Subject: Replacement window, 880 x 480, for caravan repairs

We supply caravan repairers. Stone chips and storms keep them short of one common size: the top-hinged, double-glazed push-out window, 880 mm wide and 480 mm high overall. Please design one, complete with what holds it open and shut. We would take 10,000 a year at about €70 each, ex works. One person has to lift it in, so keep it under 3.5 kg.

The vehicle is as it is:
- It hangs on an 880 mm wall rail with a 4.4 mm bead under a hood of 4.3 mm inside radius. The bead's axis is 13 mm outside the outer skin. End retainers fill the rail's last 13 mm on each side.
- The opening is 790 x 370 mm with 15 mm corners, its top edge 63 mm below the bead's axis. The wall is 32 to 38 mm thick.
- A rubber seal, 15 mm wide, runs round it, centred 19 mm outside the opening's edge. It is 12 mm high when the window is shut.
- Two keepers stand on the sill, 495 mm apart. Their upper edges are 424 mm below the bead's axis, and their holding faces 15 mm inside the outer skin.
- A blind runs across the inside of the wall. Nothing may stand past that face when the window is shut.

It should open at least 60° and stay at any angle with 20 N pushing on its lower edge. No control should need more than 40 N by hand. Shut, the seal pushes steadily with up to 40 N at each keeper. Gusts and passing lorries bring that to 150 N for a moment. People also pull a handle inward with 50 N to squash the seal, and lean on one at the end of its travel with 100 N.

It lives outdoors, from -30 to 60 °C, and is driven from sea level to 2,500 m. Rain must stay out, and nothing may be undone from outside.

The designer's answer:

The vehicle fixes the outline, the hinge axis, the seal and the keepers. What is left to me is the glazing, how fittings hold on to it, and how it is held open and shut within the depth of a 32 mm wall. I take the bond line between the panes as my datum. The hinge axis lies 0.8 mm outside it, so the outer skin is about 12 mm inside it and the wall's inner face about 44 mm.

Mass settles the glazing first. Two 3 mm sheets of these sizes weigh 5.4 kg in glass and 2.6 kg in acrylic, so I use acrylic. Flat sheets would need a separate spacer frame, 2.3 m round, with a second bond line to keep tight. I dish both sheets instead, the outer one 19 mm and the inner one 5.5 mm. They meet on a flat border and leave 13.5 mm of air.

The €70 decides how they are made. Injection moulding 0.41 m² of clear sheet at 30 MPa needs 12 MN of clamping force, and a mould to match. Vacuum forming needs a one-sided aluminium tool. It asks for sloping walls, generous radii and a flat rim for the router.

A sealed cavity would not survive the passes. The pressure falls by about 27 kPa up to 2,500 m, which on 0.28 m² is some 7.5 kN. Two soft plugs with 1 mm pinholes in the inner pane let the air out and back.

**Hanging acrylic from aluminium**

The hinge hook has to run nearly the full width, so it is part of an extruded 6063 rail. It is 5 mm inside for the bead and 8 mm outside for the hood, and is milled back 15 mm at each end for the retainers. Saw and cutter leave edges that can cut whoever lifts the window in, so each rail is then deburred, which adds a short step.

Over 90 K the pane grows 3.7 mm more than the rail. If I glue the whole length, each end moves 1.0 mm at 50 K from the assembly temperature, which shears a 1.2 mm glue line by 86%. So the pane hangs dry: a 1 mm rib in the rail lies in a groove routed 1.2 mm deep in the pane's weather face. An EPDM wedge strip behind the pane leaves 0.8 mm of room beside its solid back, 0.2 mm less than the rib's height, so as drawn the pane cannot unhook. Tolerances of rail, groove and strip could use that up: they have to be summed before release, and the strip's back thickened if they do. Elastic adhesive on the middle 100 mm of the top edge only centres the rail. Its ends move 0.12 mm, a 10% shear.

**Fittings on a sheet that cracks**

Threads in 3 mm acrylic start cracks, and a glued foot would put every pull on the latch into peel. I leave four flat pads in the dishes, bond the panes there too, and put the holes through the bond so that the cavity stays closed. A cap lies outside on each pad, with two hollow 7 mm pins through 7.5 mm holes. Screws from the cabin cut their thread in the pins, and the outside shows no screw at all. An O-ring round each pin, squeezed from 2 to 1.5 mm, keeps out the rain. A rubber strip and push-on rings close the cabin side and hold the caps before the fittings go on.

**Holding it open inside the wall's depth**

Gas struts that just balance the weight would not resist a 20 N push, and a ratchet stay holds only at its steps. I choose two telescopic stays, each clamped by a knob. Hinge, wall pivot and pane pivot make a triangle, and the stay is its changing side. The opening's rounded corner limits how high the wall pivot can go, and I put it 92 mm below the hinge axis. The stay is 202 mm between pivots when shut, and 98 mm of stroke opens the window 70°.

The worst load comes just off the seal, where the stay's lever arm is only 32 mm: 20 N x 476 mm / (2 x 32 mm) = 150 N in each stay. Fully open the arm is 95 mm. The weight, 29 N at about 220 mm, and the push together then need about 84 N in each.

An M5 screw at 1 N m presses with about 1,000 N (1 N m / (0.2 x 5 mm)). Friction of 0.2 on both sides of the rod gives 400 N. Holding 150 N needs 0.4 N m, or 17 N from each of two fingers on a 24 mm knob.

The knobs point toward each other, along the pane. Pointed at the cabin, each would stand 18 mm past the wall's inner face. As placed, knobs and wall brackets reach 43 mm inside the bond line.

Rod and tube are stock aluminium, 7.94 and 12.7 mm, sawn and drilled, the rod also tapped and the tube knurled. An acetal bush and slider keep metal off metal, and they meet to end the stroke.

**Pulling it shut**

Each latch is a lever that turns 90°. Its nose swings down behind the keeper, and a 30° ramp draws the pane in by up to 4.4 mm. Against a 40 N seal I estimate 20 N at the handle, friction included.

Two disc springs press the lever toward the cabin with 190 N, so friction keeps it where it is put. The keeper's pull does not pass through the springs: a washer takes it straight to a web inside the post.

Two dogs on the lever's hub stop it at both ends. With 100 N at 60 mm each dog carries 400 N on a face 10.3 x 0.7 mm, or 55 MPa.

Levers, bases, brackets and caps are injection moulded in PA6-GF30. Both levers are of one hand and the wall bracket is symmetrical, because a second mould for either would take money out of the €70 and add no function.

**Putting it together**

The panes are formed, trimmed, drilled, annealed and bonded. Plugs, caps with O-rings, strips and rings follow. The rail drops over the top edge onto its short bead of adhesive, is hooked into the groove, and the wedge strip is rolled in. Adhesive holds the strip's two ends to the rail.

Latches and stays are built on the bench. In the stay, the pad that presses on the rod goes in through tube and bush before the clamp head is pressed over them. Eight bought 3.5 x 13 screws hold latches and stays to the caps. Nuts, rivets, pins and springs are bought too.

**Against the brief**

- Size: met, 880 x 480 mm.
- Mass: met, about 3.2 kg against 3.5 kg: 2.7 for the dished panes, 0.3 for rail and strip, 0.2 for fittings.
- €70: not costed. Moulds, bought parts and labour have to be priced for 10,000 a year before release.
- Bead and hood: met, with 0.6 mm of play on the bead's diameter and 0.3 mm under the hood. The hook stops 2 mm short of each retainer.
- Opening: met. The wall brackets are the tightest, with 1 mm on each side.
- Seal: met, on a flat land about 20 mm wide.
- Keepers: met. The latches are 494 mm apart and each nose laps its keeper by about 6 mm, its flat 15.1 mm inside the outer skin against the keeper's 15 mm.
- Blind: met, by about 1 mm in a 32 mm wall.
- Opening angle: met, 70° against 60°.
- Holding against 20 N: 150 N needed against about 190 N calculated at 20 N from each of two fingers. The friction is to be tested. Play in the stay's pivots lets the lower edge move about 3 mm at 5°.
- Hand force: an estimated 20 N on a lever and 17 N at each finger on a knob, to be tested.
- Steady 40 N at a keeper: not shown. The post's rim sees 78 x 40 / 150 = 21 MPa, but its creep at 60 °C has to be worked out.
- 150 N at a keeper: missed, and still to be tested. I estimate 78 MPa at the post's rim against 110 MPa for damp polyamide, short of my usual margin of 1.5. If such a load lasted, the inner pane might give from about 86 N, so the design relies on gusts being brief. What years of them do to the pane must be calculated too.
- 50 N pull on a handle: missed, and still to be tested. The estimate is 102 MPa against the same 110, which is thin.
- 100 N at a lever's stop: missed, and still to be tested. The dogs' faces bear 55 MPa of the 110, but the recess corners reach an estimated 94 MPa. A latch that breaks on the road lets the window fly open, so before release post, lever and recess corners all need more material, until none of these three loads brings more than 110 MPa / 1.5 = 73 MPa. The sections have to be worked out, with polyamide's lower strength at 60 °C in place of the 110 MPa, and a wider post leaves less room for the screwdriver.
- Temperature: growth is provided for. Acrylic at -30 °C is to be tested.
- Altitude: provided for by the plugs, to be tested.
- Rain: to be tested.
- Nothing undone from outside: no screw shows there. But the wedge strip lies outside the seal, and its ends are open at the ends of the rail. A loose end would give fingers a hold, so both are glued to the rail, but not to the pane, which has to slide. Whether the strip can still be pulled out there is to be tested.

Two trade-offs remain. Six of the eight fixing screws lie close to a post and need a slim driver. The wall brackets must be marked with the window shut but screwed on with it open 40° or more, because the stay covers their screws. The model still lacks the extra material in post, lever and recess corners.

design.py (build123d, millimetres) builds the pieces and their assembly, and ends with product, the parts list, where each made piece names the folder of its shop programs. Its other words: bodies: what moves as one, the first standing still; joins: how the copies of a body hold; joints: a tree, each at 0 in the pose drawn; after: joints that move first; holds_by: the pair that keeps a setting, or hand, or load; flexible: thin and springy; stops: copies that meet at the end of a range; loops: pins that close a linkage; order: each copy with the way it comes from, and how far; show: about six seconds of the product at work; stands: false if it is held, hung or bolted down; mounted: what a wall, door or bench holds; comes_out: pulls right out; hosted: borne by the machine named in part_of; part_of: the larger machine; yearly: how many are made in a year; spec: the ratings, loads, sizes and flows of such a product.

FILE: design.py
from math import acos, atan2, ceil, cos, degrees, hypot, radians, sin, tan

from build123d import *


# The panes are bonded at y = 0; the cabin is toward -y.
WIDTH, HEIGHT = 880, 480
DRAFT = 1
RUN, SLIP, PRESS = 0.3, 0.35, 0.05  # on the diameter: play of moulded bearings, play in the raw tube, grip under the knurl
GATE_FLAT = 0.6  # sinks a gate's vestige below a round face that fits or slides

# Panes
SHEET = 3
PANE_W, PANE_R = 876, 25
PANE_H = 470  # up into the rail
GROOVE_Z, GROOVE_W, GROOVE_DEPTH, GROOVE_R = 462, 3.175, 1.2, 0.381
RIM, RIM_TOP, RIM_R = 9, 447, 16
RIM_STEP = 4  # toward the seal
INNER_W, INNER_BOTTOM, INNER_R, BOND = 808, 35, 60, 11
INNER_TOP = RIM_TOP - (INNER_BOTTOM - RIM)  # leaves the seal's land as wide as at the sill
RIM_SLOPE, DISH_RUN, BLEND = 45, 15, 3.5
INNER_DISH, AIR_GAP = 5.5, 13.5
PAD_L, PAD_R, PAD_MOUTH = 56, 7, 18
LATCH_PAD_TOP, STAY_PAD_EDGE = 72, 367
PLUG_X, PLUG_Z, PLUG_HEAD, PLUG_LIP, VENT = 330, 380, 10, 1.2, 1
PLUG_D, PLUG_BARB, PLUG_TIP, PLUG_BORE = 7.9, 8.5, 2, 5

# Rail and gasket
RAIL_H, RAIL_TOP, RAIL_R, RAIL_SHOULDER, HOOK_CUTBACK, HOOK_LINE = 20, 473, 0.4, 2, 15, 0.3
HOOK_R, HOOK_T, HOOK_TIP = 4, 1.5, 25  # hangs over the 4.4 bead of the caravan's wall rail, under its hood of R4.3
RAIL_WALL, RIB_H, RIB_W, BARB, BARB_L = 1.8, 1, 2.4, 0.5, 2
GLUE_LINE = 1.2  # between the pane's top edge and the channel's floor
GASKET_LIP = 1.5
GASKET_GAP, GASKET_T, GASKET_H, GASKET_SQUEEZE, GASKET_RIBS = 3.2, 2.4, 16, 0.5, (6, 12)

# Fixings through the panes
SCREW_PITCH = 20
TAPPING = (3.5, 13, 6.6, 2.9, 1)  # thread, length, head, head height and point of the fixing and pivot screws
PIN_D, PANE_HOLE, PIN_L, PILOT, PILOT_L = 7, 7.5, 9, 2.9, 10.5
CAP_L, CAP_W, CAP_T = 40, 17, 4
CORD, GLAND_D, GLAND_DEPTH = 2, 12.5, 1.5  # a 7 x 2 O-ring round each pin, squeezed by a quarter
STRIP_W, STRIP_R, STRIP_T, STRIP_SQUEEZE, STRIP_HOLE = 13, 4, 1.5, 0.25, 6.2
RING_D, RING_T, RING_BITE, RING_TEETH = 12, 0.3, 0.3, 6
FOOT_H, SCREW_HOLE, SCREW_SEAT = 7, 3.8, 7.4  # feet of latch base and pane bracket
FOOT_WALL, FOOT_ROOM, FOOT_BOSS = 1.8, 4.2, 10.2

# Latch; heights count from the inner pane's face
LATCH_X, LATCH_Z, LATCH_SCREWS = 247, 66, 10
BASE_W, BASE_BELOW, BASE_SHOULDER, BASE_PEAK = 47, 18.5, -3, 11
POST_D = 18.5  # behind the lever
POST_H, LEVER_FACE, LEVER_T = 23.5, 30.5, 6.2
POST_ROOM, WEB_FROM, WEB_T = 12.8, 6.5, 2.5
WASHER_D, WASHER_T = 12, 1
DISC_D, DISC_BORE, DISC_T, DISC_FREE, DISC_FITTED = 14, 7.2, 0.5, 0.9, 0.7  # DIN 2093 B 14: 190 N as fitted
HUB_D, HUB_BORE, HUB_PLAY, HUB_FLOOR, STEM_D = 14.1, 10.4, 0.2, 26, 7
HUB_ROOT = 0.8  # the fillet round hub and dogs; the post ends below it
DOG_AT, DOG_ANGLE, DOG_D, DOG_FLOOR, DOG_GAP = -33, 20, 15.9, 13, 0.2  # clear of the nose's root
LEVER_EDGE, LEVER_TURN = 1.2, 90
LEVER_OUTLINE = [  # x, y and corner radius, about the pivot
    (20, -6, 1.5), (20, 5, 2), (16.5, 9, 1), (9, 2.5, 1.5), (-5, 13, 16),
    (-6.5, 68, 3.4), (-14, 68, 3.4), (-15.5, 11, 14), (-4, -7.5, 5)]
GRIP_FROM, GRIP_T, GRIP_WALL = 11, 9, 2.4
RAMP_CREST, RAMP_ANGLE, RAMP_ROOT = 1.6, 30, 2.5

# Stay; lengths count along it from the pane pivot
STAY_X, STAY_Z, STAY_L = 380, 182, 202
STAY_OFF, STROKE = 28, 98  # pivots off the pane, travel
BRACKET_W, BRACKET_L, BRACKET_H, BRACKET_ABOVE, BRACKET_SCREWS = 17, 49, 10, 7, 21
FORK_W, FORK_D, FORK_FLOOR = 15, 11, 21.5
FORK_WALL, FORK_ROOM, POCKET_TOP, POCKETS = 2.2, 19.5, 7, ((21, 8), (38, 3))
GUSSET_L, GUSSET_H = 19, 9
EYE_R, EYE_T, EYE_NECK, EYE_PLAY = 5, 4.4, 8, 0.4
PIVOT_D, FORK_GRIP, WALL_GRIP, RIVET_SEAT = 3, 12, 16, 6  # the rivets are tight in the brackets
EYE_HOLE, ROD_HOLE = 3.2, 3.1
TUBE_D, ROD_D = 12.7, 7.938
TUBE_FROM, TUBE_L, CROSS_D, CROSS_L, CROSS_AT = 12, 176, 2.5, 14, 5.5
TUBE_WALL, SPIGOT_L, SPIGOT_BORE, FLANGE_T, KNURL_L = 1, 12, 6, 1, 20
ROD_END, ROD_ROUND = 5, 2.5
BUSH_L, SLIDER_L, NOSE_BORE, PAD_HOLE, TUBE_EDGE = 18, 4, 9, 6.8, 0.3
SLIDER_SCREW, TAP_L, TAP_DRILL, TAP_DRILL_L = 3, 10, 2.5, 12
HEAD_D, HEAD_BELOW, HEAD_ABOVE, NOSE_D, NOSE_L, NOSE_RIBS = 17, 19.5, 10, 12, 4, 8
CLAMP_AT, BOSS_D, BOSS_L = 182, 14, 18.5
CLAMP_D, CLAMP_L, CLAMP_HEAD, CLAMP_PITCH = 5, 20, 3.5, 0.8
PAD_D, PAD_FLATS, PAD_TOP, PAD_CROWN = 6.5, 5.5, 5.8, 6.1  # top and crown from the rod's axis
NUT_AF, NUT_T, NUT_SEAT = 8, 4.7, 14
KNOB_D, KNOB_L, KNOB_FROM, KNOB_EDGE, FLUTES, FLUTE_R, FLUTE_DEPTH = 24, 11.5, 20, 2, 6, 5, 1.2
KNOB_HUB, KNOB_ROOM, KNOB_TOP = 12.5, 17.5, 3
LEG_OUT, LEG_T, LEG_L, HOOD_TOP, HOOD_R, CHEEK_OUT = 14, 4.4, 42, 11, 9, 8
WALL_BRACKET_D = 24
WALL_SCREW, WALL_SCREW_HEAD, WALL_SCREWS_AT = 4.2, 8, (11, 34)  # for 4 mm countersunk wood screws into the side of the opening

# Worked out
PANE_Y = SHEET / 2 - RIM_STEP
OUTER_DISH = INNER_DISH + AIR_GAP
OUTER_OUTLINE = [(-PANE_W / 2, PANE_H, 0), (PANE_W / 2, PANE_H, 0), (PANE_W / 2, 0, PANE_R), (-PANE_W / 2, 0, PANE_R)]
INNER_OUTLINE = [(side * INNER_W / 2, z, INNER_R) for side, z in ((-1, INNER_TOP), (1, INNER_TOP), (1, INNER_BOTTOM), (-1, INNER_BOTTOM))]
RAIL_LIP, RAIL_OUT, RAIL_IN = RAIL_TOP - RAIL_H, SHEET / 2 + RAIL_WALL, -SHEET / 2 - GASKET_GAP
RAIL_FLOOR = PANE_H + GLUE_LINE
HINGE = Vector(0, PANE_Y + RAIL_OUT, HEIGHT - HOOK_R)
LEVER_BACK = LEVER_FACE - LEVER_T
WEB_TOP = WEB_FROM + WEB_T
HUB_END = WEB_TOP + 2 * DISC_FITTED
BORE = TUBE_D - 2 * TUBE_WALL
TUBE_END = TUBE_FROM + TUBE_L
ROD_FROM = TUBE_END + FLANGE_T - BUSH_L - STROKE
ROD_L = STAY_L + ROD_END - ROD_FROM
SOCKET_TOP = TUBE_END + FLANGE_T - CLAMP_AT
SCREW_HEAD_AT = PAD_TOP + CLAMP_L
FIXINGS = [(side * LATCH_X, LATCH_Z - LATCH_SCREWS, 0) for side in (-1, 1)] + [(side * STAY_X, STAY_Z - BRACKET_SCREWS, 90) for side in (-1, 1)]
HOLES = [(x + k * cos(radians(a)), z + k * sin(radians(a))) for x, z, a in FIXINGS for k in (-SCREW_PITCH / 2, SCREW_PITCH / 2)]
PADS = [p for side in (-1, 1) for p in ((side * LATCH_X, LATCH_PAD_TOP - PAD_L / 2), (side * (STAY_PAD_EDGE + PAD_L / 2), STAY_Z - BRACKET_SCREWS))]
PLUGS = [(-PLUG_X, PLUG_Z), (PLUG_X, PLUG_Z)]
UP = (Align.CENTER, Align.CENTER, Align.MIN)
DOWN = (Align.CENTER, Align.CENTER, Align.MAX)
ALONG_X = (0, 90, 0)


def rounded_outline(corners):
    """A polygon of (x, y, radius) corners."""
    with BuildSketch(mode=Mode.PRIVATE) as sketch:
        Polygon(*[corner[:2] for corner in corners], align=None)
        for x, y, radius in corners:
            if radius:
                fillet(sketch.vertices().sort_by_distance((x, y, 0))[0], radius)
    return sketch.sketch


def sector(radius, start, end):
    with BuildSketch(mode=Mode.PRIVATE) as sketch:
        with BuildLine():
            arc = CenterArc((0, 0), radius, start, end - start)
            Polyline(arc @ 1, (0, 0), arc @ 0)
        make_face()
    return sketch.sketch


def drafted(d, length, mode=Mode.ADD):
    """A pin or cored hole of that mean diameter, which narrows upward by half the usual draft."""
    lean = length / 2 * tan(radians(DRAFT / 2))
    return Cone(d / 2 + lean, d / 2 - lean, length, align=UP, mode=mode)


def gate_flat(radius, angle=0):
    """Cuts the flat for the gate along a round piece, on the side at that angle from +x."""
    with PolarLocations(radius - GATE_FLAT, 1, angle):
        Box(radius, 2 * radius, 2 * BUSH_L, align=(Align.MIN, Align.CENTER, Align.CENTER), mode=Mode.SUBTRACT)


def pane_form(depth, step, skin=0):
    """All that lies on the cabin side of a dished pane, or of a skin that far into it; z points out of the vehicle."""
    slope = degrees(atan2(DISH_RUN, depth))
    with BuildPart() as form:
        with Locations((0, PANE_H / 2, skin - step)):
            Box(PANE_W + 4 * RIM, PANE_H + 4 * RIM, 4 * SHEET, align=DOWN)
        if step:
            with BuildSketch(Plane.XY.offset(skin - step)):
                with Locations((0, (RIM + RIM_TOP) / 2)):
                    RectangleRounded(PANE_W - 2 * RIM, RIM_TOP - RIM, RIM_R)
                offset(amount=skin * tan(radians(90 - RIM_SLOPE) / 2))
            extrude(amount=step, taper=RIM_SLOPE)
        # The dish, notched for four flat pads that carry the fittings
        with BuildSketch(Plane.XY.offset(skin)) as dish:
            with Locations((0, (INNER_TOP + INNER_BOTTOM) / 2)):
                RectangleRounded(INNER_W - 2 * BOND, INNER_TOP - INNER_BOTTOM - 2 * BOND, INNER_R - BOND)
            edge = dish.edges()
            with Locations(*PADS):
                RectangleRounded(PAD_L, PAD_L, PAD_R, mode=Mode.SUBTRACT)
            fillet([v for v in dish.vertices(Select.LAST) if min(v.distance_to(e) for e in edge) < 0.01], PAD_MOUTH)
            offset(amount=skin * tan(radians(90 - slope) / 2))
        extrude(amount=depth, taper=slope)
        flats = form.faces().filter_by(Plane.XY).sort_by(Axis.Z)
        fillet([e for flat in flats for root in flat.inner_wires() for e in root.edges()], BLEND + SHEET - skin)
        flats = form.faces().filter_by(Plane.XY).sort_by(Axis.Z)
        fillet([e for flat in flats[2:] for e in flat.outer_wire().edges()], BLEND + skin)
    return form.part


def formed_pane(outline, depth, step, vents=()):
    with BuildPart() as pane:
        with BuildSketch(Plane.XY.offset(-step - 1)):
            add(rounded_outline(outline))
            with Locations(*HOLES, *vents):
                Circle(PANE_HOLE / 2, mode=Mode.SUBTRACT)
        extrude(amount=step + depth + SHEET + 2)
        add(pane_form(depth, step, SHEET), mode=Mode.INTERSECT)
        add(pane_form(depth, step), mode=Mode.SUBTRACT)
    return pane.part


def make_outer_pane():
    """It hangs on the rail's rib by a groove in its weather face, and is free to grow along it."""
    with BuildPart() as pane:
        add(formed_pane(OUTER_OUTLINE, OUTER_DISH, RIM_STEP))
        with BuildSketch(Plane.YZ):
            with Locations((GROOVE_Z, SHEET - RIM_STEP)):
                RectangleRounded(GROOVE_W, 2 * GROOVE_DEPTH, GROOVE_R)
        extrude(amount=WIDTH / 2, both=True, mode=Mode.SUBTRACT)
    return pane.part


def make_inner_pane():
    return formed_pane(INNER_OUTLINE, INNER_DISH, 0, PLUGS)


def make_breather_plug():
    """Soft and hollow, with a barb behind the inner pane; a pinhole lets the air between the panes follow the outside pressure."""
    behind = -SHEET - RUN
    with BuildPart() as plug:
        with BuildSketch(Plane.XZ):
            Polygon((VENT / 2, PLUG_LIP), (PLUG_HEAD / 2, PLUG_LIP), (PLUG_HEAD / 2, 0), (PLUG_D / 2, 0), (PLUG_D / 2, behind), (PLUG_BARB / 2, behind),
                    (PLUG_BORE / 2 + 0.8, behind - PLUG_TIP), (PLUG_BORE / 2, behind - PLUG_TIP), (PLUG_BORE / 2, 0), (VENT / 2, 0), align=None)
        revolve()
    return plug.part


def rail_section():
    """A channel with a rib for the pane's groove and a barb for the gasket, under the hinge hook; about the pane's top rim."""
    face, rib, cabin, stem = SHEET / 2, GROOVE_Z + GROOVE_W / 2, RAIL_IN - RAIL_WALL, RAIL_OUT - HOOK_R
    channel = [(RAIL_OUT, HINGE.Z, 0), (stem, HINGE.Z, 0), (stem, RAIL_TOP, HOOK_T),
               (cabin, RAIL_TOP, RAIL_SHOULDER), (cabin, RAIL_LIP, RAIL_R), (RAIL_IN, RAIL_LIP, 0), (RAIL_IN + BARB, RAIL_LIP + BARB_L, 0),
               (RAIL_IN, RAIL_LIP + BARB_L, 0), (RAIL_IN, RAIL_FLOOR, RAIL_R), (face, RAIL_FLOOR, RAIL_R),
               (face, rib, 0), (face - RIB_H, rib, RAIL_R), (face - RIB_H, rib - RIB_W, RAIL_R), (face, rib - RIB_W, 0),
               (face, RAIL_LIP, RAIL_R), (RAIL_OUT, RAIL_LIP, RAIL_R)]
    with BuildSketch(mode=Mode.PRIVATE) as section:
        add(rounded_outline(channel))
        with Locations((RAIL_OUT, HINGE.Z)):
            add(sector(HOOK_R, HOOK_TIP, 180))
            Circle(HOOK_R - HOOK_T, mode=Mode.SUBTRACT)
        fillet([v for v in section.vertices() if v.X > RAIL_OUT - RAIL_R and v.Y > RAIL_TOP], RAIL_R)
        # A fine line runs along the hook's back
        with Locations((stem, HINGE.Z)):
            Circle(HOOK_LINE, mode=Mode.SUBTRACT)
    return section.sketch


def make_hinge_rail():
    """Deburred after sawing and milling; the broken edges are drawn sharp."""
    with BuildPart() as rail:
        with BuildSketch(Plane.YZ):
            add(rail_section())
        extrude(amount=WIDTH / 2, both=True)
        # The hook stops short of the wall rail's end retainers
        with Locations((-WIDTH / 2, 0, RAIL_TOP), (WIDTH / 2, 0, RAIL_TOP)):
            Box(2 * HOOK_CUTBACK, 4 * HOOK_R, RAIL_H, align=UP, mode=Mode.SUBTRACT)
    return rail.part


def gasket_section():
    """A wedge strip, rolled in behind the rail's barb: its two ribs press the pane onto the rail's rib. Drawn at its free size."""
    face, front, top, lip = -SHEET / 2, RAIL_IN + GASKET_T, RAIL_LIP + GASKET_H, RAIL_LIP - GASKET_LIP
    with BuildSketch(mode=Mode.PRIVATE) as section:
        add(rounded_outline([(RAIL_IN - RAIL_WALL / 2, lip, RAIL_R), (face, lip, 0), (face, RAIL_LIP, 0), (front, RAIL_LIP + 1, 0), (front, top, 1), (RAIL_IN, top, 1),
                             (RAIL_IN, RAIL_LIP + BARB_L, 0), (RAIL_IN + BARB, RAIL_LIP + BARB_L, 0), (RAIL_IN, RAIL_LIP, 0), (RAIL_IN - RAIL_WALL / 2, RAIL_LIP, 0)]))
        with Locations(*[(front, RAIL_LIP + at) for at in GASKET_RIBS]):
            Circle(face + GASKET_SQUEEZE - front)
    return section.sketch


def make_rail_gasket():
    with BuildPart() as gasket:
        with BuildSketch(Plane.YZ):
            add(gasket_section())
        extrude(amount=PANE_W / 2, both=True)
    return gasket.part


def screw_pair():
    return GridLocations(SCREW_PITCH, 0, 2, 1)


def make_fixing_cap():
    """Lies outside on a pad; its hollow pins pass through both panes and take the screws."""
    with BuildPart() as cap:
        with BuildSketch():
            RectangleRounded(CAP_L, CAP_W, 6)
        extrude(amount=CAP_T, taper=2 * DRAFT)
        fillet(cap.edges().group_by(Axis.Z)[-1], 1.5)
        # A gland round each pin takes the O-ring that keeps the weather out of the hole
        with screw_pair():
            Cylinder(GLAND_D / 2, GLAND_DEPTH, align=UP, mode=Mode.SUBTRACT)
        with screw_pair(), Locations(Location((0, 0, GLAND_DEPTH), (180, 0, 0))):
            drafted(PIN_D, PIN_L + GLAND_DEPTH)
        chamfer(cap.edges().group_by(Axis.Z)[0], 0.5)
        with Locations((0, 0, -PIN_L)), screw_pair():
            drafted(PILOT, PILOT_L, Mode.SUBTRACT)
    return cap.part


def make_cover_strip():
    """Shuts the fixing holes on the cabin side: stretched over the pins, and squeezed between pane and rings. Drawn at its free size."""
    with BuildPart() as strip:
        with BuildSketch():
            RectangleRounded(SCREW_PITCH + STRIP_W, STRIP_W, STRIP_R)
            with screw_pair():
                Circle(STRIP_HOLE / 2, mode=Mode.SUBTRACT)
        extrude(amount=STRIP_T)
    return strip.part


def foot(outline, height, edge, screws):
    """The hollow foot of a fitting: it stands on its rim, and a boss round each screw bears on the ring."""
    ring_top = STRIP_T - STRIP_SQUEEZE + RING_T
    with BuildPart() as shell:
        extrude(outline, height, taper=DRAFT)
        fillet(shell.edges().group_by(Axis.Z)[-1], edge)
        with BuildPart(mode=Mode.SUBTRACT) as room:
            extrude(offset(outline, -FOOT_WALL, mode=Mode.PRIVATE), FOOT_ROOM, taper=DRAFT)
            fillet(room.edges().group_by(Axis.Z)[-1], FOOT_WALL / 3)
        with BuildSketch(Plane.XY.offset(ring_top)):
            with Locations(screws), screw_pair():
                Circle(FOOT_BOSS / 2)
                Circle(PANE_HOLE / 2, mode=Mode.SUBTRACT)
        extrude(amount=FOOT_ROOM - ring_top)
        with Locations(screws), screw_pair():
            Hole(SCREW_HOLE / 2)
    return shell.part


def make_latch_base():
    half, root = BASE_W / 2, FOOT_H - 1
    outline = rounded_outline([(-half, -BASE_BELOW, 3), (half, -BASE_BELOW, 3), (half, BASE_SHOULDER, 4), (0, BASE_PEAK, POST_D / 2), (-half, BASE_SHOULDER, 4)])
    with BuildPart() as base:
        add(foot(outline, FOOT_H, 0.8, Pos(Y=-LATCH_SCREWS)))
        with Locations((0, 0, root)):
            drafted(POST_D, POST_H - root)
        # The lever's dogs run in two recesses of the bore, whose ends stop them, open and shut; the wall stays closed round them
        with BuildSketch(Plane.XY.offset(LEVER_BACK)):
            with PolarLocations(0, 2):
                add(sector((DOG_D + HUB_PLAY) / 2, DOG_AT - LEVER_TURN - DOG_ANGLE / 2, DOG_AT + DOG_ANGLE / 2))
        extrude(amount=LEVER_BACK - DOG_FLOOR, dir=(0, 0, -1), taper=DRAFT / 2, mode=Mode.SUBTRACT)
        # A web across the post: the springs stand on it, and the keeper's pull draws the washer solidly against its back
        with Locations(Location((0, 0, POST_H), (180, 0, 0))):
            drafted(HUB_D + HUB_PLAY, POST_H - WEB_TOP, Mode.SUBTRACT)
        with Locations((0, 0, FOOT_ROOM)):
            drafted(POST_ROOM, WEB_FROM - FOOT_ROOM, Mode.SUBTRACT)
        Hole((STEM_D + RUN) / 2)
    return base.part

def make_lever():
    """In the frame of its base, open: handle up, nose to the right."""
    parting, back = LEVER_FACE - LEVER_EDGE, LEVER_BACK
    outline = rounded_outline(LEVER_OUTLINE)
    grip = split(outline, Plane.XZ.offset(-GRIP_FROM), Keep.BOTTOM)
    with BuildPart() as lever:
        # Drawn face down, so that every wall tapers toward the base
        extrude(outline, -LEVER_EDGE)
        fillet(lever.edges().group_by(Axis.Z)[0], LEVER_EDGE - 0.05)
        extrude(outline, parting - back, taper=DRAFT)
        extrude(grip, GRIP_T - LEVER_EDGE, taper=DRAFT)
        mirror(about=Plane.XY.offset(parting / 2), mode=Mode.REPLACE)
        with BuildSketch(Plane.XY.offset(LEVER_FACE - GRIP_T)):
            add(offset(grip, -GRIP_WALL, mode=Mode.PRIVATE))
        extrude(amount=GRIP_T - GRIP_WALL - 1, taper=DRAFT, mode=Mode.SUBTRACT)
        # A ramp under the nose rides onto the keeper and draws the pane in; the flat behind it holds
        with BuildPart(mode=Mode.SUBTRACT) as ramp:
            with Locations(Location((0, RAMP_CREST, back), (-RAMP_ANGLE, 0, 0))):
                Box(2 * POST_D, POST_D, LEVER_T, align=(Align.MIN, Align.MAX, Align.MAX))
            with Locations(Location((0, 0, LEVER_FACE), (180, 0, 0))):
                drafted(POST_D, 2 * LEVER_T, Mode.SUBTRACT)
            # It runs out at the post in a fillet, since the nose's root is in tension there
            fillet(ramp.edges().filter_by(GeomType.ELLIPSE).sort_by(Axis.Z)[-1], RAMP_ROOT)
        underside = lever.faces().filter_by(Plane.XY).filter_by_position(Axis.Z, back - 0.1, back + 0.1)[0]
        with BuildPart() as hub:
            # Two dogs run down the hub to just above the floors of their recesses; a hard push seats them before the springs go flat
            with BuildSketch(Plane.XY.offset(back)):
                with PolarLocations(0, 2):
                    add(sector(DOG_D / 2, DOG_AT - DOG_ANGLE / 2, DOG_AT + DOG_ANGLE / 2))
            extrude(amount=back - DOG_FLOOR - DOG_GAP, dir=(0, 0, -1), taper=DRAFT / 2)
            # The hub runs in the post and bears on the springs
            with Locations(Location((0, 0, back), (180, 0, 0))):
                drafted(HUB_D, back - HUB_END)
                Cylinder(POST_D, LEVER_EDGE, align=DOWN)
            # Their root is filleted as far as the underside reaches
            fillet(hub.faces().filter_by(Plane.XY).sort_by(Axis.Z)[-2].inner_wires()[0].edges(), HUB_ROOT)
            extrude(underside, back, mode=Mode.INTERSECT)
        # The stem inside the hub passes the web and takes the screw
        with Locations((0, 0, HUB_END)):
            drafted(HUB_BORE, HUB_FLOOR - HUB_END, Mode.SUBTRACT)
        with Locations(Location((0, 0, HUB_FLOOR), (180, 0, 0))):
            drafted(STEM_D, HUB_FLOOR - WEB_FROM)
        fillet([e for e in lever.edges().filter_by_position(Axis.Z, HUB_FLOOR, HUB_FLOOR) if e.is_closed], 0.6)
        with Locations((0, 0, WEB_FROM)):
            drafted(PILOT, HUB_FLOOR - WEB_FROM, Mode.SUBTRACT)
    return lever.part


def make_pane_bracket():
    """A deep foot with a forked post; the origin lies under the stay's pivot."""
    screws = Location((0, -BRACKET_SCREWS, 0), (0, 0, 90))
    with BuildSketch() as outline:
        with Locations((0, BRACKET_ABOVE - BRACKET_L / 2)):
            RectangleRounded(BRACKET_W, BRACKET_L, 3)
    with BuildPart() as bracket:
        add(foot(outline.sketch, BRACKET_H, 0.5, screws))
        with Locations(screws * Location((0, 0, BRACKET_H), (180, 0, 0))), screw_pair():
            drafted(SCREW_SEAT, BRACKET_H - FOOT_H, Mode.SUBTRACT)
        # A low gusset either side of the upper screw blends the post into the foot
        with BuildPart():
            with BuildSketch(Plane.XY.offset(BRACKET_H)):
                with GridLocations(FORK_W - FORK_WALL, 0, 2, 1):
                    Rectangle(FORK_WALL, GUSSET_L + 1, align=(Align.CENTER, Align.MAX))
            extrude(amount=2 * GUSSET_H, taper=DRAFT)
            with BuildSketch(Plane.YZ):
                Polygon((-GUSSET_L, BRACKET_H), (0, BRACKET_H), (0, BRACKET_H + GUSSET_H), (-FORK_D / 2 + 0.5, BRACKET_H + GUSSET_H), align=None)
            extrude(amount=FORK_W, both=True, mode=Mode.INTERSECT)
        with BuildSketch(Plane.XY.offset(BRACKET_H)):
            Rectangle(FORK_W, FORK_D)
        extrude(amount=STAY_OFF + EYE_R - BRACKET_H, taper=DRAFT)
        fillet(bracket.edges().filter_by(Axis.X).group_by(Axis.Z)[-1], EYE_R - 0.2)
        with BuildSketch(Plane.XY.offset(FORK_FLOOR)):
            Rectangle(EYE_T + EYE_PLAY, 2 * FORK_D)
        extrude(amount=3 * EYE_R, taper=-DRAFT / 2, mode=Mode.SUBTRACT)
        # Cored from behind, in the post and beside the screws
        with BuildSketch(Plane.XY.offset(FOOT_ROOM)):
            RectangleRounded(FORK_W - 2 * FORK_WALL, FORK_D - 2 * FORK_WALL, 1)
        extrude(amount=FORK_ROOM - FOOT_ROOM, taper=DRAFT, mode=Mode.SUBTRACT)
        with BuildSketch(Plane.XY.offset(FOOT_ROOM)):
            for below, length in POCKETS:
                with Locations((0, -below)):
                    RectangleRounded(FORK_W - 2 * FORK_WALL, length, 1)
        extrude(amount=POCKET_TOP - FOOT_ROOM, taper=DRAFT, mode=Mode.SUBTRACT)
        with Locations(*[Location((side * FORK_W / 2, 0, STAY_OFF), (0, side * 90, 0)) for side in (-1, 1)]):
            CounterBoreHole(PIVOT_D / 2, RIVET_SEAT / 2, (FORK_W - FORK_GRIP) / 2, FORK_W / 2)
    return bracket.part


def spigot_core():
    return Location((0, 0, TUBE_FROM + SPIGOT_L), (180, 0, 0)) * drafted(SPIGOT_BORE, SPIGOT_L, Mode.PRIVATE)


def make_stay_eye():
    """Plugs the tube's lower end: its flange takes the push, the cross pin the pull. The origin is the pane pivot."""
    flange = TUBE_FROM - FLANGE_T
    with BuildPart() as eye:
        with BuildSketch(Plane.YZ):
            Circle(EYE_R)
            Rectangle(2 * EYE_R, flange, align=(Align.CENTER, Align.MIN))
        extrude(amount=EYE_T / 2, both=True)
        with BuildSketch(Plane.XZ):
            Polygon((0, flange - 3), (EYE_T / 2 - 0.2, flange - 3), (EYE_NECK / 2, flange), (BORE / 2 + 0.7, flange), (BORE / 2 + 0.7, TUBE_FROM),
                    ((BORE - SLIP) / 2, TUBE_FROM), ((BORE - SLIP) / 2, TUBE_FROM + SPIGOT_L), (0, TUBE_FROM + SPIGOT_L), align=None)
        revolve()
        chamfer(eye.edges().group_by(Axis.Z)[-1], 0.5)
        add(spigot_core(), mode=Mode.SUBTRACT)
        with Locations(Plane.YZ):
            Hole(EYE_HOLE / 2)
            with Locations((0, TUBE_FROM + CROSS_AT)):
                Hole(CROSS_D / 2)
    return eye.part


def make_stay_tube():
    """Its top is knurled for the clamp head; the knurl is drawn plain"""
    with BuildPart() as tube:
        with BuildSketch():
            Circle(TUBE_D / 2)
            Circle(BORE / 2, mode=Mode.SUBTRACT)
        extrude(amount=TUBE_L)
        chamfer(tube.edges().filter_by(GeomType.CIRCLE).group_by(SortBy.RADIUS)[-1], TUBE_EDGE)
        with Locations(Location((0, 0, CROSS_AT), ALONG_X)):
            Hole(CROSS_D / 2)
        with Locations(Location((TUBE_D / 2, 0, CLAMP_AT - TUBE_FROM), ALONG_X)):
            Hole(PAD_HOLE / 2, TUBE_D / 2)
    return tube.part


def make_stay_rod():
    with BuildPart() as rod:
        Cylinder(ROD_D / 2, ROD_L, align=UP)
        fillet(rod.edges().sort_by(Axis.Z)[-1], ROD_ROUND)
        Cylinder(SLIDER_SCREW / 2, TAP_L, align=UP, mode=Mode.SUBTRACT)
        Cylinder(TAP_DRILL / 2, TAP_DRILL_L, align=UP, mode=Mode.SUBTRACT)
        with Locations(Location((0, 0, ROD_L - ROD_END), ALONG_X)):
            Hole(ROD_HOLE / 2)
    return rod.part


def make_slider():
    """Guides the rod's buried end, and meets the bush at full opening."""
    with BuildPart() as slider:
        Cylinder((BORE - SLIP) / 2, SLIDER_L, align=UP)
        chamfer(slider.edges().filter_by(GeomType.CIRCLE).sort_by(Axis.Z)[0], 1)
        Hole((SLIDER_SCREW + RUN) / 2)
        gate_flat((BORE - SLIP) / 2)
    return slider.part


def make_guide_bush():
    """Lines the tube's mouth and backs the rod opposite the pad; the origin is on the knob's axis."""
    with BuildPart() as bush:
        with Locations((0, 0, SOCKET_TOP)):
            Cylinder((BORE - SLIP) / 2, BUSH_L, align=DOWN)
            Cylinder((TUBE_D - SLIP) / 2, FLANGE_T, align=DOWN)
        Hole((ROD_D + RUN) / 2)
        gate_flat((TUBE_D - SLIP) / 2, 90)
        # A window with two flats keys the pad
        with BuildSketch(Plane.YZ):
            Circle(PAD_HOLE / 2)
            Rectangle(PAD_FLATS + 0.2, PAD_HOLE + 1, mode=Mode.INTERSECT)
        extrude(amount=TUBE_D, mode=Mode.SUBTRACT)
    return bush.part


def make_clamp_head():
    """Pressed over the tube's mouth; the origin is on the knob's axis, which is +x."""
    slope = tan(radians(DRAFT))
    radius, shoulder = HEAD_D / 2, HEAD_ABOVE - NOSE_L
    with BuildPart() as head:
        with BuildSketch(Plane.XZ):
            Polygon((0, -HEAD_BELOW), (radius - HEAD_BELOW * slope, -HEAD_BELOW), (radius, 0), (radius - shoulder * slope, shoulder),
                    (NOSE_D / 2, HEAD_ABOVE), (0, HEAD_ABOVE), align=None)
        revolve()
        with BuildSketch(Plane.XY.offset(shoulder)):
            with PolarLocations(NOSE_D / 2 + 0.5, NOSE_RIBS, 180 / NOSE_RIBS):
                Circle(1.2)
        extrude(amount=NOSE_L - 0.5, taper=3 * DRAFT)
        Cylinder(BOSS_D / 2, BOSS_L, rotation=ALONG_X, align=UP)
        # The tube's knurl bites into a straight socket
        with Locations((0, 0, SOCKET_TOP)):
            Cylinder((TUBE_D - PRESS) / 2, HEAD_BELOW + SOCKET_TOP, align=DOWN, mode=Mode.SUBTRACT)
        chamfer(head.edges().group_by(Axis.Z)[0].sort_by(SortBy.RADIUS)[0], 0.5)
        Hole(NOSE_BORE / 2)
        # The nut is moulded in on a threaded pin; the drag of the thread that this leaves in the boss keeps a slack knob from shaking out
        Cylinder(CLAMP_D / 2, BOSS_L, rotation=ALONG_X, align=UP, mode=Mode.SUBTRACT)
        add(nut_in_head(), mode=Mode.SUBTRACT)
    return head.part


def nut_in_head():
    return Location((NUT_SEAT - NUT_T, 0, 0), ALONG_X) * make_clamp_nut()


def make_pressure_pad():
    """Along z from the rod's axis. It pins the bush to the tube; the head shuts it in so closely that its saddle cannot leave the rod."""
    with BuildPart() as pad:
        with BuildSketch():
            Circle(PAD_D / 2)
            Rectangle(PAD_D + 1, PAD_FLATS, mode=Mode.INTERSECT)
        extrude(amount=PAD_TOP)
        Cylinder(PAD_CROWN, 2 * PAD_D, rotation=ALONG_X, mode=Mode.INTERSECT)
        Cylinder(ROD_D / 2, 2 * PAD_D, rotation=ALONG_X, mode=Mode.SUBTRACT)
        gate_flat(PAD_D / 2, 180)
    return pad.part


def make_knob():
    """Moulded over the clamp screw, in that screw's frame."""
    bottom = KNOB_FROM - SCREW_HEAD_AT
    with BuildPart() as knob:
        with BuildSketch(Plane.XY.offset(bottom)) as rim:
            Circle(KNOB_D / 2)
            with PolarLocations(KNOB_D / 2 + FLUTE_R - FLUTE_DEPTH, FLUTES, 180 / FLUTES):
                Circle(FLUTE_R, mode=Mode.SUBTRACT)
            fillet(rim.vertices(), KNOB_EDGE + 1)
        extrude(amount=KNOB_L, taper=DRAFT)
        fillet(knob.edges().group_by(Axis.Z)[-1], KNOB_EDGE)
        with BuildSketch(Plane.XZ):
            lean = (KNOB_L - KNOB_TOP) * tan(radians(DRAFT))
            top = bottom + KNOB_L - KNOB_TOP
            Polygon((KNOB_HUB / 2, bottom), (KNOB_ROOM / 2, bottom), (KNOB_ROOM / 2 - lean, top), (KNOB_HUB / 2 + lean, top), align=None)
        revolve(mode=Mode.SUBTRACT)
        add(make_clamp_screw(), mode=Mode.SUBTRACT)
    return knob.part


def make_wall_bracket():
    """Hoods the rod's top. The origin is the wall pivot, x is outboard, y up; one piece serves both sides."""
    gap, leg_in = ROD_D / 2 + EYE_PLAY, LEG_OUT - LEG_T
    hood = HOOD_TOP - LEG_T
    outline = rounded_outline([(leg_in, -LEG_L, 1), (LEG_OUT, -LEG_L, 1), (LEG_OUT, HOOD_TOP, HOOD_R), (-CHEEK_OUT - 1, HOOD_TOP, 1.5),
                               (-CHEEK_OUT - 1, hood, 1), (leg_in, hood, HOOD_R - LEG_T)])
    with BuildPart() as bracket:
        # A cheek on one side of the rod, a boss on the other
        with BuildSketch():
            with Locations((-CHEEK_OUT, -EYE_R)):
                Rectangle(CHEEK_OUT - gap, EYE_R + hood + 1, align=Align.MIN)
        extrude(amount=EYE_R, taper=DRAFT / 2)
        fillet(bracket.edges().filter_by(Axis.X).group_by(Axis.Z)[-1].sort_by(Axis.Y)[0], EYE_R - 0.5)
        extrude(outline, WALL_BRACKET_D / 2, taper=DRAFT / 2)
        fillet(bracket.edges().group_by(Axis.Z)[-1], 0.7)
        mirror(about=Plane.XY)
        with Locations(Location((gap, 0, 0), ALONG_X)):
            Cylinder(EYE_R - 0.3, leg_in + 0.5 - gap, align=UP)
        with Locations(Location((LEG_OUT, 0, 0), ALONG_X)):
            CounterBoreHole(PIVOT_D / 2, RIVET_SEAT / 2, LEG_OUT + CHEEK_OUT - WALL_GRIP)
        with Locations(*[Location((leg_in, -at, 0), (0, -90, 0)) for at in WALL_SCREWS_AT]):
            CounterSinkHole(WALL_SCREW / 2, WALL_SCREW_HEAD / 2, counter_sink_angle=90)
    return bracket.part


# Standard parts; threads, recesses and teeth are drawn plain
def make_pan_screw(d, length, head_d, head_h, point):
    with BuildPart() as screw:
        Cylinder(head_d / 2, head_h, align=UP)
        fillet(screw.edges().sort_by(Axis.Z)[-1], head_h / 2)
        Cylinder(d / 2, length, align=DOWN)
        chamfer(screw.edges().sort_by(Axis.Z)[0], point)
        with BuildSketch(Plane.XY.offset(head_h)):
            Rectangle(d, d / 4)
            Rectangle(d / 4, d)
        extrude(amount=-head_h / 2, mode=Mode.SUBTRACT)
    return screw.part


def make_clamp_screw():
    with BuildPart() as screw:
        with BuildSketch():
            RegularPolygon(NUT_AF / 2, 6, major_radius=False)
        extrude(amount=CLAMP_HEAD)
        Cylinder(CLAMP_D / 2, CLAMP_L, align=DOWN)
    return screw.part


def make_clamp_nut():
    with BuildPart() as nut:
        with BuildSketch():
            RegularPolygon(NUT_AF / 2, 6, major_radius=False)
        extrude(amount=NUT_T)
        Hole(CLAMP_D / 2)
    return nut.part


def make_washer(bore, outside, thickness):
    with BuildPart() as washer:
        Cylinder(outside / 2, thickness, align=UP)
        Hole(bore / 2)
    return washer.part


def make_push_on_ring():
    """Springy teeth bite on a cap's pin."""
    with BuildPart() as ring:
        add(make_washer(PIN_D - RING_BITE, RING_D, RING_T))
        with PolarLocations(PIN_D / 2, RING_TEETH):
            Box(2.5, 0.8, 1, mode=Mode.SUBTRACT)
    return ring.part


def make_disc_spring():
    """Two lie back to back under each hub and hold the lever out against its washer. Drawn at the free height."""
    with BuildPart() as disc:
        with BuildSketch(Plane.XZ):
            Polygon((DISC_BORE / 2, 0), (DISC_D / 2, DISC_FREE - DISC_T), (DISC_D / 2, DISC_FREE), (DISC_BORE / 2, DISC_T), align=None)
        revolve()
    return disc.part


def make_o_ring():
    with BuildPart() as ring:
        Torus((PIN_D + CORD) / 2, CORD / 2)
    return ring.part


def make_spring_pin():
    """Drawn a little into the holes that it springs against."""
    with BuildPart() as pin:
        Cylinder((CROSS_D + PRESS) / 2, CROSS_L)
        chamfer(pin.edges().filter_by(GeomType.CIRCLE), 0.25)
        Hole(CROSS_D / 2 - 0.5)
        Box(CROSS_D, 0.3, CROSS_L, align=(Align.MIN, Align.CENTER, Align.CENTER), mode=Mode.SUBTRACT)
    return pin.part


def make_rivet(grip):
    """Semi-tubular, as set: only its hollow end is rolled over, to a stop, so that the joint stays free."""
    with BuildPart() as rivet:
        Cylinder(0.875 * PIVOT_D, 1.2, align=UP)
        Cylinder(PIVOT_D / 2, grip, align=DOWN)
        with Locations((0, 0, -grip)):
            Cylinder(0.8 * PIVOT_D, 0.8, align=DOWN)
            Cylinder(0.35 * PIVOT_D, 4, mode=Mode.SUBTRACT)
        fillet(rivet.edges().group_by(Axis.Z)[-1], 0.8)
        fillet(rivet.edges().group_by(Axis.Z)[0], 0.6)
    return rivet.part


# Places
CABIN = Location(Plane.XZ.offset(SHEET))  # the inner pane's face, z toward the cabin
OUTSIDE = Location(Plane(origin=(0, 0, 0), x_dir=(-1, 0, 0), z_dir=(0, 1, 0)))
FIXED = [CABIN * Location((x, z, 0), (0, 0, a)) for x, z, a in FIXINGS]
PINS = [CABIN * Pos(x, z) for x, z in HOLES]
LATCHES = [CABIN * Pos(side * LATCH_X, LATCH_Z) for side in (-1, 1)]
STAYS = [Pos(side * STAY_X, -SHEET - STAY_OFF, STAY_Z) * Rot(Z=turn) for side, turn in ((-1, 0), (1, 180))]  # x inboard
CLAMPS = [stay * Location((0, 0, CLAMP_AT), ALONG_X) for stay in STAYS]  # z along the knob
WALL_PIVOTS = [stay * Pos(Z=STAY_L) for stay in STAYS]
WALL_BRACKETS = [Location(Plane(origin=pivot.position, x_dir=(side, 0, 0), z_dir=(0, -side, 0))) for side, pivot in zip((-1, 1), WALL_PIVOTS)]

if __name__ == "__main__":
    plug, cap, strip, base, lever = make_breather_plug(), make_fixing_cap(), make_cover_strip(), make_latch_base(), make_lever()
    bracket, eye, tube, rod, slider = make_pane_bracket(), make_stay_eye(), make_stay_tube(), make_stay_rod(), make_slider()
    bush, head, pad, knob, wall_bracket = make_guide_bush(), make_clamp_head(), make_pressure_pad(), make_knob(), make_wall_bracket()
    fixing_screw, pivot_screw, slider_screw = make_pan_screw(*TAPPING), make_pan_screw(*TAPPING), make_pan_screw(3, 12, 5.6, 2.4, 0.3)
    ring, o_ring, washer, disc = make_push_on_ring(), make_o_ring(), make_washer(4.3, WASHER_D, WASHER_T), make_disc_spring()
    fork_rivet, wall_rivet, cross_pin = make_rivet(FORK_GRIP), make_rivet(WALL_GRIP), make_spring_pin()
    clamp_screw, clamp_nut, flip = make_clamp_screw(), make_clamp_nut(), Rot(X=180)

    assembly = Compound(children=[
        OUTSIDE * make_outer_pane(),  # Outer pane-1
        OUTSIDE * Pos(Z=-SHEET) * make_inner_pane(),  # Inner pane-1
        *[CABIN * Pos(x, z, -INNER_DISH) * plug for x, z in PLUGS],  # Breather plug
        Pos(Y=PANE_Y) * make_rail_gasket(),  # Rail gasket-1
        Pos(Y=PANE_Y) * make_hinge_rail(),  # Hinge rail-1
        *[at * Pos(Z=-2 * SHEET) * flip * cap for at in FIXED],  # Fixing cap
        *[at * Pos(Z=-2 * SHEET - GLAND_DEPTH / 2) * o_ring for at in PINS],  # O-ring
        *[at * Pos(Z=-STRIP_SQUEEZE / 2) * strip for at in FIXED],  # Cover strip
        *[at * Pos(Z=STRIP_T - STRIP_SQUEEZE) * ring for at in PINS],  # Push-on ring
        *[at * Pos(Z=FOOT_H) * fixing_screw for at in PINS],  # Fixing screw
        *[at * base for at in LATCHES],  # Latch base
        *[at * lever for at in LATCHES],  # Lever
        *[at * Location((0, 0, WEB_TOP + DISC_FITTED), (turn, 0, 0)) * disc for at in LATCHES for turn in (180, 0)],  # Disc spring
        *[at * Pos(Z=WEB_FROM) * flip * washer for at in LATCHES],  # Pivot washer
        *[at * Pos(Z=WEB_FROM - WASHER_T) * flip * pivot_screw for at in LATCHES],  # Pivot screw
        *[CABIN * Pos(side * STAY_X, STAY_Z) * bracket for side in (-1, 1)],  # Pane bracket
        *[at * Location((FORK_GRIP / 2, 0, 0), ALONG_X) * fork_rivet for at in STAYS],  # Fork rivet
        *[at * eye for at in STAYS],  # Stay eye
        *[at * Location((0, 0, TUBE_FROM + CROSS_AT), ALONG_X) * cross_pin for at in STAYS],  # Cross pin
        *[at * Pos(Z=TUBE_FROM) * tube for at in STAYS],  # Stay tube
        *[at * Pos(Z=CLAMP_AT) * bush for at in STAYS],  # Guide bush
        *[at * Pos(Z=CLAMP_AT) * head for at in STAYS],  # Clamp head
        *[at * pad for at in CLAMPS],  # Pressure pad
        *[at * Pos(Z=NUT_SEAT - NUT_T) * clamp_nut for at in CLAMPS],  # Clamp nut
        *[at * Pos(Z=SCREW_HEAD_AT) * clamp_screw for at in CLAMPS],  # Clamp screw
        *[at * Pos(Z=SCREW_HEAD_AT) * knob for at in CLAMPS],  # Knob
        *[at * Pos(Z=ROD_FROM) * rod for at in STAYS],  # Stay rod
        *[at * Pos(Z=ROD_FROM - SLIDER_L) * slider for at in STAYS],  # Slider
        *[at * Pos(Z=ROD_FROM - SLIDER_L) * flip * slider_screw for at in STAYS],  # Slider screw
        *[at * wall_bracket for at in WALL_BRACKETS],  # Wall bracket
        *[at * Location((WALL_GRIP - CHEEK_OUT, 0, 0), ALONG_X) * wall_rivet for at in WALL_BRACKETS],  # Wall rivet
    ])


def made(name, material, finish):
    return {name: {"folder": name.lower().replace(" ", "_"), "material": material, "finish": finish}}


def copies(name, count=2):
    return [f"{name}-{k + 1}" for k in range(count)]


def of(k, *names):
    return [f"{name}-{k}" for name in names]


def triangle(a, b, opposite):
    return degrees(acos((a**2 + b**2 - opposite**2) / (2 * a * b)))


def full_opening():
    """Hinge, wall pivot and pane pivot make a triangle whose third side grows by the stroke: how far the pane and the stay then turn."""
    wall, pane = (hypot((at.position - HINGE).Y, (at.position - HINGE).Z) for at in (WALL_PIVOTS[0], STAYS[0]))
    long = STAY_L + STROKE
    return triangle(wall, pane, long) - triangle(wall, pane, STAY_L), triangle(wall, STAY_L, pane) - triangle(wall, long, pane)


def stay_steps(k):
    along, inboard = STAYS[k - 1].z_axis.direction, STAYS[k - 1].x_axis.direction
    steps = [("Stay rod", None, 0), ("Slider", -along, 10), ("Slider screw", -along, 20), ("Stay tube", -along, 140), ("Guide bush", along, 45),
             ("Pressure pad", inboard, 10), (f"@head {k}", along, 50), (f"@knob {k}", inboard, 25),
             ("Stay eye", -along, 20), ("Cross pin", inboard, 20), ("Pane bracket", (0, 1, 0), 15), ("Fork rivet", inboard, 20),
             ("Wall bracket", (0, 0, 1), 60), ("Wall rivet", -inboard, 25)]
    return [put([name if name[0] == "@" else f"{name}-{k}"], way, travel) for name, way, travel in steps]


def put(what, way=None, travel=0):
    return {"put": what, "from": way, "travel": travel} if travel else {"put": what}


OPEN, SWING = full_opening()
BOTH, IN, OUT = (1, 2), (0, -1, 0), (0, 1, 0)
LOOSE = {f"knob {k}": 360 for k in BOTH}
NYLON, BLACK = "PA6-GF30", "#1c1c1e plastic"
SPRINGY = {"material": "stainless spring steel 301", "finish": "stainless steel"}
RIVETED = {"material": "cold-heading steel C10C", "finish": "zinc steel", "set": True}

product = {
    "name": "Top-hinged caravan window 880 x 480",
    "yearly": 10000,
    "part_of": "caravan",
    "stands": False,
    "mounted": copies("Wall bracket"),
    "pieces": {
        **made("Outer pane", "acrylic", "#33240f clear"),
        **made("Inner pane", "acrylic", "#756a62 clear"),
        **made("Breather plug", "TPE", "clear"),
        **made("Hinge rail", "aluminium 6063-T6", "aluminium"),
        **made("Rail gasket", "rubber EPDM", "black rubber"),
        **made("Fixing cap", NYLON, BLACK),
        **made("Cover strip", "rubber EPDM", "black rubber"),
        **made("Latch base", NYLON, BLACK),
        **made("Lever", NYLON, BLACK),
        **made("Pane bracket", NYLON, BLACK),
        **made("Stay eye", NYLON, BLACK),
        **made("Stay tube", "aluminium 6063-T6", "aluminium"),
        **made("Stay rod", "aluminium 6061-T6", "aluminium"),
        **made("Slider", "acetal (POM)", "white plastic"),
        **made("Guide bush", "acetal (POM)", "white plastic"),
        **made("Clamp head", NYLON, BLACK),
        **made("Pressure pad", NYLON, BLACK),
        **made("Knob", NYLON, BLACK),
        **made("Wall bracket", NYLON, BLACK),
        "Push-on ring": {"bought": f"push-on retaining clip {PIN_D} x {RING_D} x {RING_T}", "flexible": True, **SPRINGY},
        "Fixing screw": {"bought": "TAPPING 3.5x13", "finish": "stainless steel"},
        "O-ring": {"bought": f"ORING {PIN_D}x{CORD}", "material": "rubber EPDM", "finish": "black rubber"},
        "Disc spring": {"bought": f"disc spring DIN 2093 B 14, {DISC_BORE} x {DISC_D} x {DISC_T}, free height {DISC_FREE}, 970 N/mm", "flexible": True, **SPRINGY},
        "Pivot washer": {"bought": "large washer 4.3 x 12 x 1 (ISO 7093)", "material": "stainless steel 304", "finish": "stainless steel"},
        "Pivot screw": {"bought": "TAPPING 3.5x13"},
        "Fork rivet": {"bought": f"semi-tubular rivet DIN 6791 {PIVOT_D} x {FORK_GRIP + 2}", **RIVETED},
        "Wall rivet": {"bought": f"semi-tubular rivet DIN 6791 {PIVOT_D} x {WALL_GRIP + 2}", **RIVETED},
        "Cross pin": {"bought": f"slotted spring pin ISO 8752 {CROSS_D} x {CROSS_L}", **SPRINGY},
        "Clamp nut": {"bought": f"ISO4032 M{CLAMP_D}"},
        "Clamp screw": {"bought": f"ISO4017 M{CLAMP_D}x{CLAMP_L}"},
        "Slider screw": {"bought": "ISO7045 M3x12"},
    },
    "bodies": {
        "wall": copies("Wall bracket") + copies("Wall rivet"),
        "pane": of(1, "Outer pane", "Inner pane", "Hinge rail", "Rail gasket") + copies("Fixing cap", 4) + copies("Cover strip", 4)
        + copies("O-ring", 8) + copies("Push-on ring", 8) + copies("Fixing screw", 8) + copies("Disc spring", 4)
        + [copy for k in BOTH for copy in of(k, "Breather plug", "Latch base", "Pane bracket", "Fork rivet")],
        **{f"lever {k}": of(k, "Lever", "Pivot washer", "Pivot screw") for k in BOTH},
        **{f"rod {k}": of(k, "Stay rod", "Slider", "Slider screw") for k in BOTH},
        # The pad floats a little along the knob's axis and lets go of the rod when the screw backs off; counted with the tube
        **{f"tube {k}": of(k, "Stay tube", "Stay eye", "Cross pin", "Guide bush", "Clamp head", "Pressure pad", "Clamp nut") for k in BOTH},
        **{f"knob {k}": of(k, "Knob", "Clamp screw") for k in BOTH},
    },
    "joins": [
        ["Inner pane-1", "Outer pane-1", "glue"],  # both are annealed before they are bonded; that step is left out
        ["Rail gasket-1", "Hinge rail-1", "glue"],  # at the strip's two ends only, and not to the pane, which has to slide
        ["Rail gasket-1", "Hinge rail-1", "snap"],
        ["Hinge rail-1", "Outer pane-1", "glue"],  # elastic MS polymer on the pane's top edge, over the middle 100 only: it centres the rail and carries no weight
        *[[f"Breather plug-{k}", "Inner pane-1", "snap"] for k in BOTH],
        *[[ring, f"Fixing cap-{k // 2 + 1}", "clamp"] for k, ring in enumerate(copies("Push-on ring", 8))],
        *[of(k, "Clamp head", "Stay tube") + ["press"] for k in BOTH],
        *[of(k, "Slider screw", "Stay rod") + ["glue"] for k in BOTH],  # thread locker
        *[of(k, *pair) + ["stake"] for k in BOTH for pair in (("Fork rivet", "Pane bracket"), ("Wall rivet", "Wall bracket"))],
        *[of(k, "Cross pin", piece) + ["press"] for k in BOTH for piece in ("Stay tube", "Stay eye")],
        *[of(k, *pair) + ["overmould"] for k in BOTH for pair in (("Knob", "Clamp screw"), ("Clamp head", "Clamp nut"))],
    ],
    "joints": [
        # The hook turns on the bead of the caravan's wall rail
        {"name": "open", "type": "hinge", "on": "wall", "moves": "pane", "at": HINGE, "axis": (1, 0, 0), "range": [0, OPEN], "hosted": True, "after": LOOSE},
        *[joint for k, latch, stay, top, clamp in zip(BOTH, LATCHES, STAYS, WALL_PIVOTS, CLAMPS) for joint in (
            {"name": f"lever {k}", "type": "hinge", "on": "pane", "moves": f"lever {k}", "at": latch.position, "axis": OUT,
             "range": [0, LEVER_TURN], "holds_by": [f"Disc spring-{2 * k}", f"Lever-{k}"]},
            {"name": f"swing {k}", "type": "hinge", "on": "wall", "moves": f"rod {k}", "at": top.position, "axis": (1, 0, 0), "range": [0, SWING]},
            {"name": f"stay {k}", "type": "slide", "on": f"rod {k}", "moves": f"tube {k}", "at": top.position, "axis": -stay.z_axis.direction,
             "range": [0, STROKE], "holds_by": of(k, "Pressure pad", "Stay rod")},
            {"name": f"knob {k}", "type": "screw", "on": f"tube {k}", "moves": f"knob {k}", "at": clamp.position, "axis": clamp.z_axis.direction,
             "pitch": CLAMP_PITCH, "range": [0, 360 * ceil((BOSS_L - PAD_TOP) / CLAMP_PITCH)], "comes_out": True})],
    ],
    "loops": [{"between": [f"tube {k}", "pane"], "at": stay.position, "axis": (1, 0, 0)} for k, stay in zip(BOTH, STAYS)],
    "stops": [
        # Shut, the pane stops on the caravan's seal and the noses lie behind its keepers; neither is a piece of the window
        *[{"joint": "open", "at": OPEN, "between": of(k, "Slider", "Guide bush")} for k in BOTH],
        *[{"joint": f"lever {k}", "at": at, "between": of(k, "Lever", "Latch base")} for k in BOTH for at in (0, LEVER_TURN)],
    ],
    "order": [
        put(["Outer pane-1"]),
        put(["Inner pane-1"], IN, 30),
        put(copies("Breather plug"), IN, 10),
        *[step for k in range(1, 5) for step in (
            {"group": f"cap {k}", "steps": [put(of(k, "Fixing cap")), put(of(2 * k - 1, "O-ring") + of(2 * k, "O-ring"), IN, 15)]},
            put([f"@cap {k}"], OUT, 30))],
        put(copies("Cover strip", 4), IN, 10),
        put(copies("Push-on ring", 8), IN, 10),
        # The empty rail drops loosely over the edge and is hooked into the groove; the gasket then locks it there
        {"put": ["Hinge rail-1"], "path": [(0, RIB_H + RUN, 0), (0, 0, 25)]},
        put(["Rail gasket-1"], (0, 0, -1), 20),
        *[step for k in BOTH for step in (
            {"group": f"latch {k}", "steps": [put(of(k, "Latch base")), *[put(of(n, "Disc spring"), IN, 20) for n in (2 * k - 1, 2 * k)], put(of(k, "Lever"), IN, 20),
                                              put(of(k, "Pivot washer"), OUT, 20), put(of(k, "Pivot screw"), OUT, 30)]},
            put([f"@latch {k}"], IN, 15),
            # The knob is moulded round its screw and the head round its nut, not pushed onto them
            {"group": f"knob {k}", "steps": [put(of(k, "Clamp screw")), put(of(k, "Knob"), CLAMPS[k - 1].z_axis.direction, 15)]},
            {"group": f"head {k}", "steps": [put(of(k, "Clamp nut")), put(of(k, "Clamp head"), -CLAMPS[k - 1].z_axis.direction, 15)]},
            {"group": f"stay {k}", "steps": stay_steps(k)},
            put([f"@stay {k}"], IN, 15))],
        put(copies("Fixing screw", 8), IN, 40),
    ],
    "spec": {
        "size": [WIDTH, None, HEIGHT],
        "grams": 3000,
        # A hand's full force on a lever and on the pane's edge, the pull on a handle that squeezes the seal, and seal and wind on a nose
        "loads": [{"joint": "lever 1", "newtons": 100}, {"joint": "open", "newtons": 150},
                  {"on": "Lever-1", "newtons": 50, "way": IN, "at": (LATCHES[0] * Pos(-10, 60, LEVER_FACE - GRIP_T)).position},
                  {"on": "Lever-2", "newtons": 150, "way": IN, "at": (LATCHES[1] * Pos(15, 4, LEVER_BACK)).position}],
    },
    "show": [
        {"move": {f"lever {k}": LEVER_TURN for k in BOTH}, "seconds": 0.7},
        {"move": {f"lever {k}": 0 for k in BOTH}, "seconds": 0.7},
        {"move": LOOSE, "seconds": 0.6},
        {"move": {"open": OPEN}, "seconds": 1.6},
        {"move": {f"knob {k}": 0 for k in BOTH}, "seconds": 0.6},
        {"move": LOOSE, "seconds": 0.6},
        {"move": {"open": 0}, "seconds": 1.4},
    ],
}
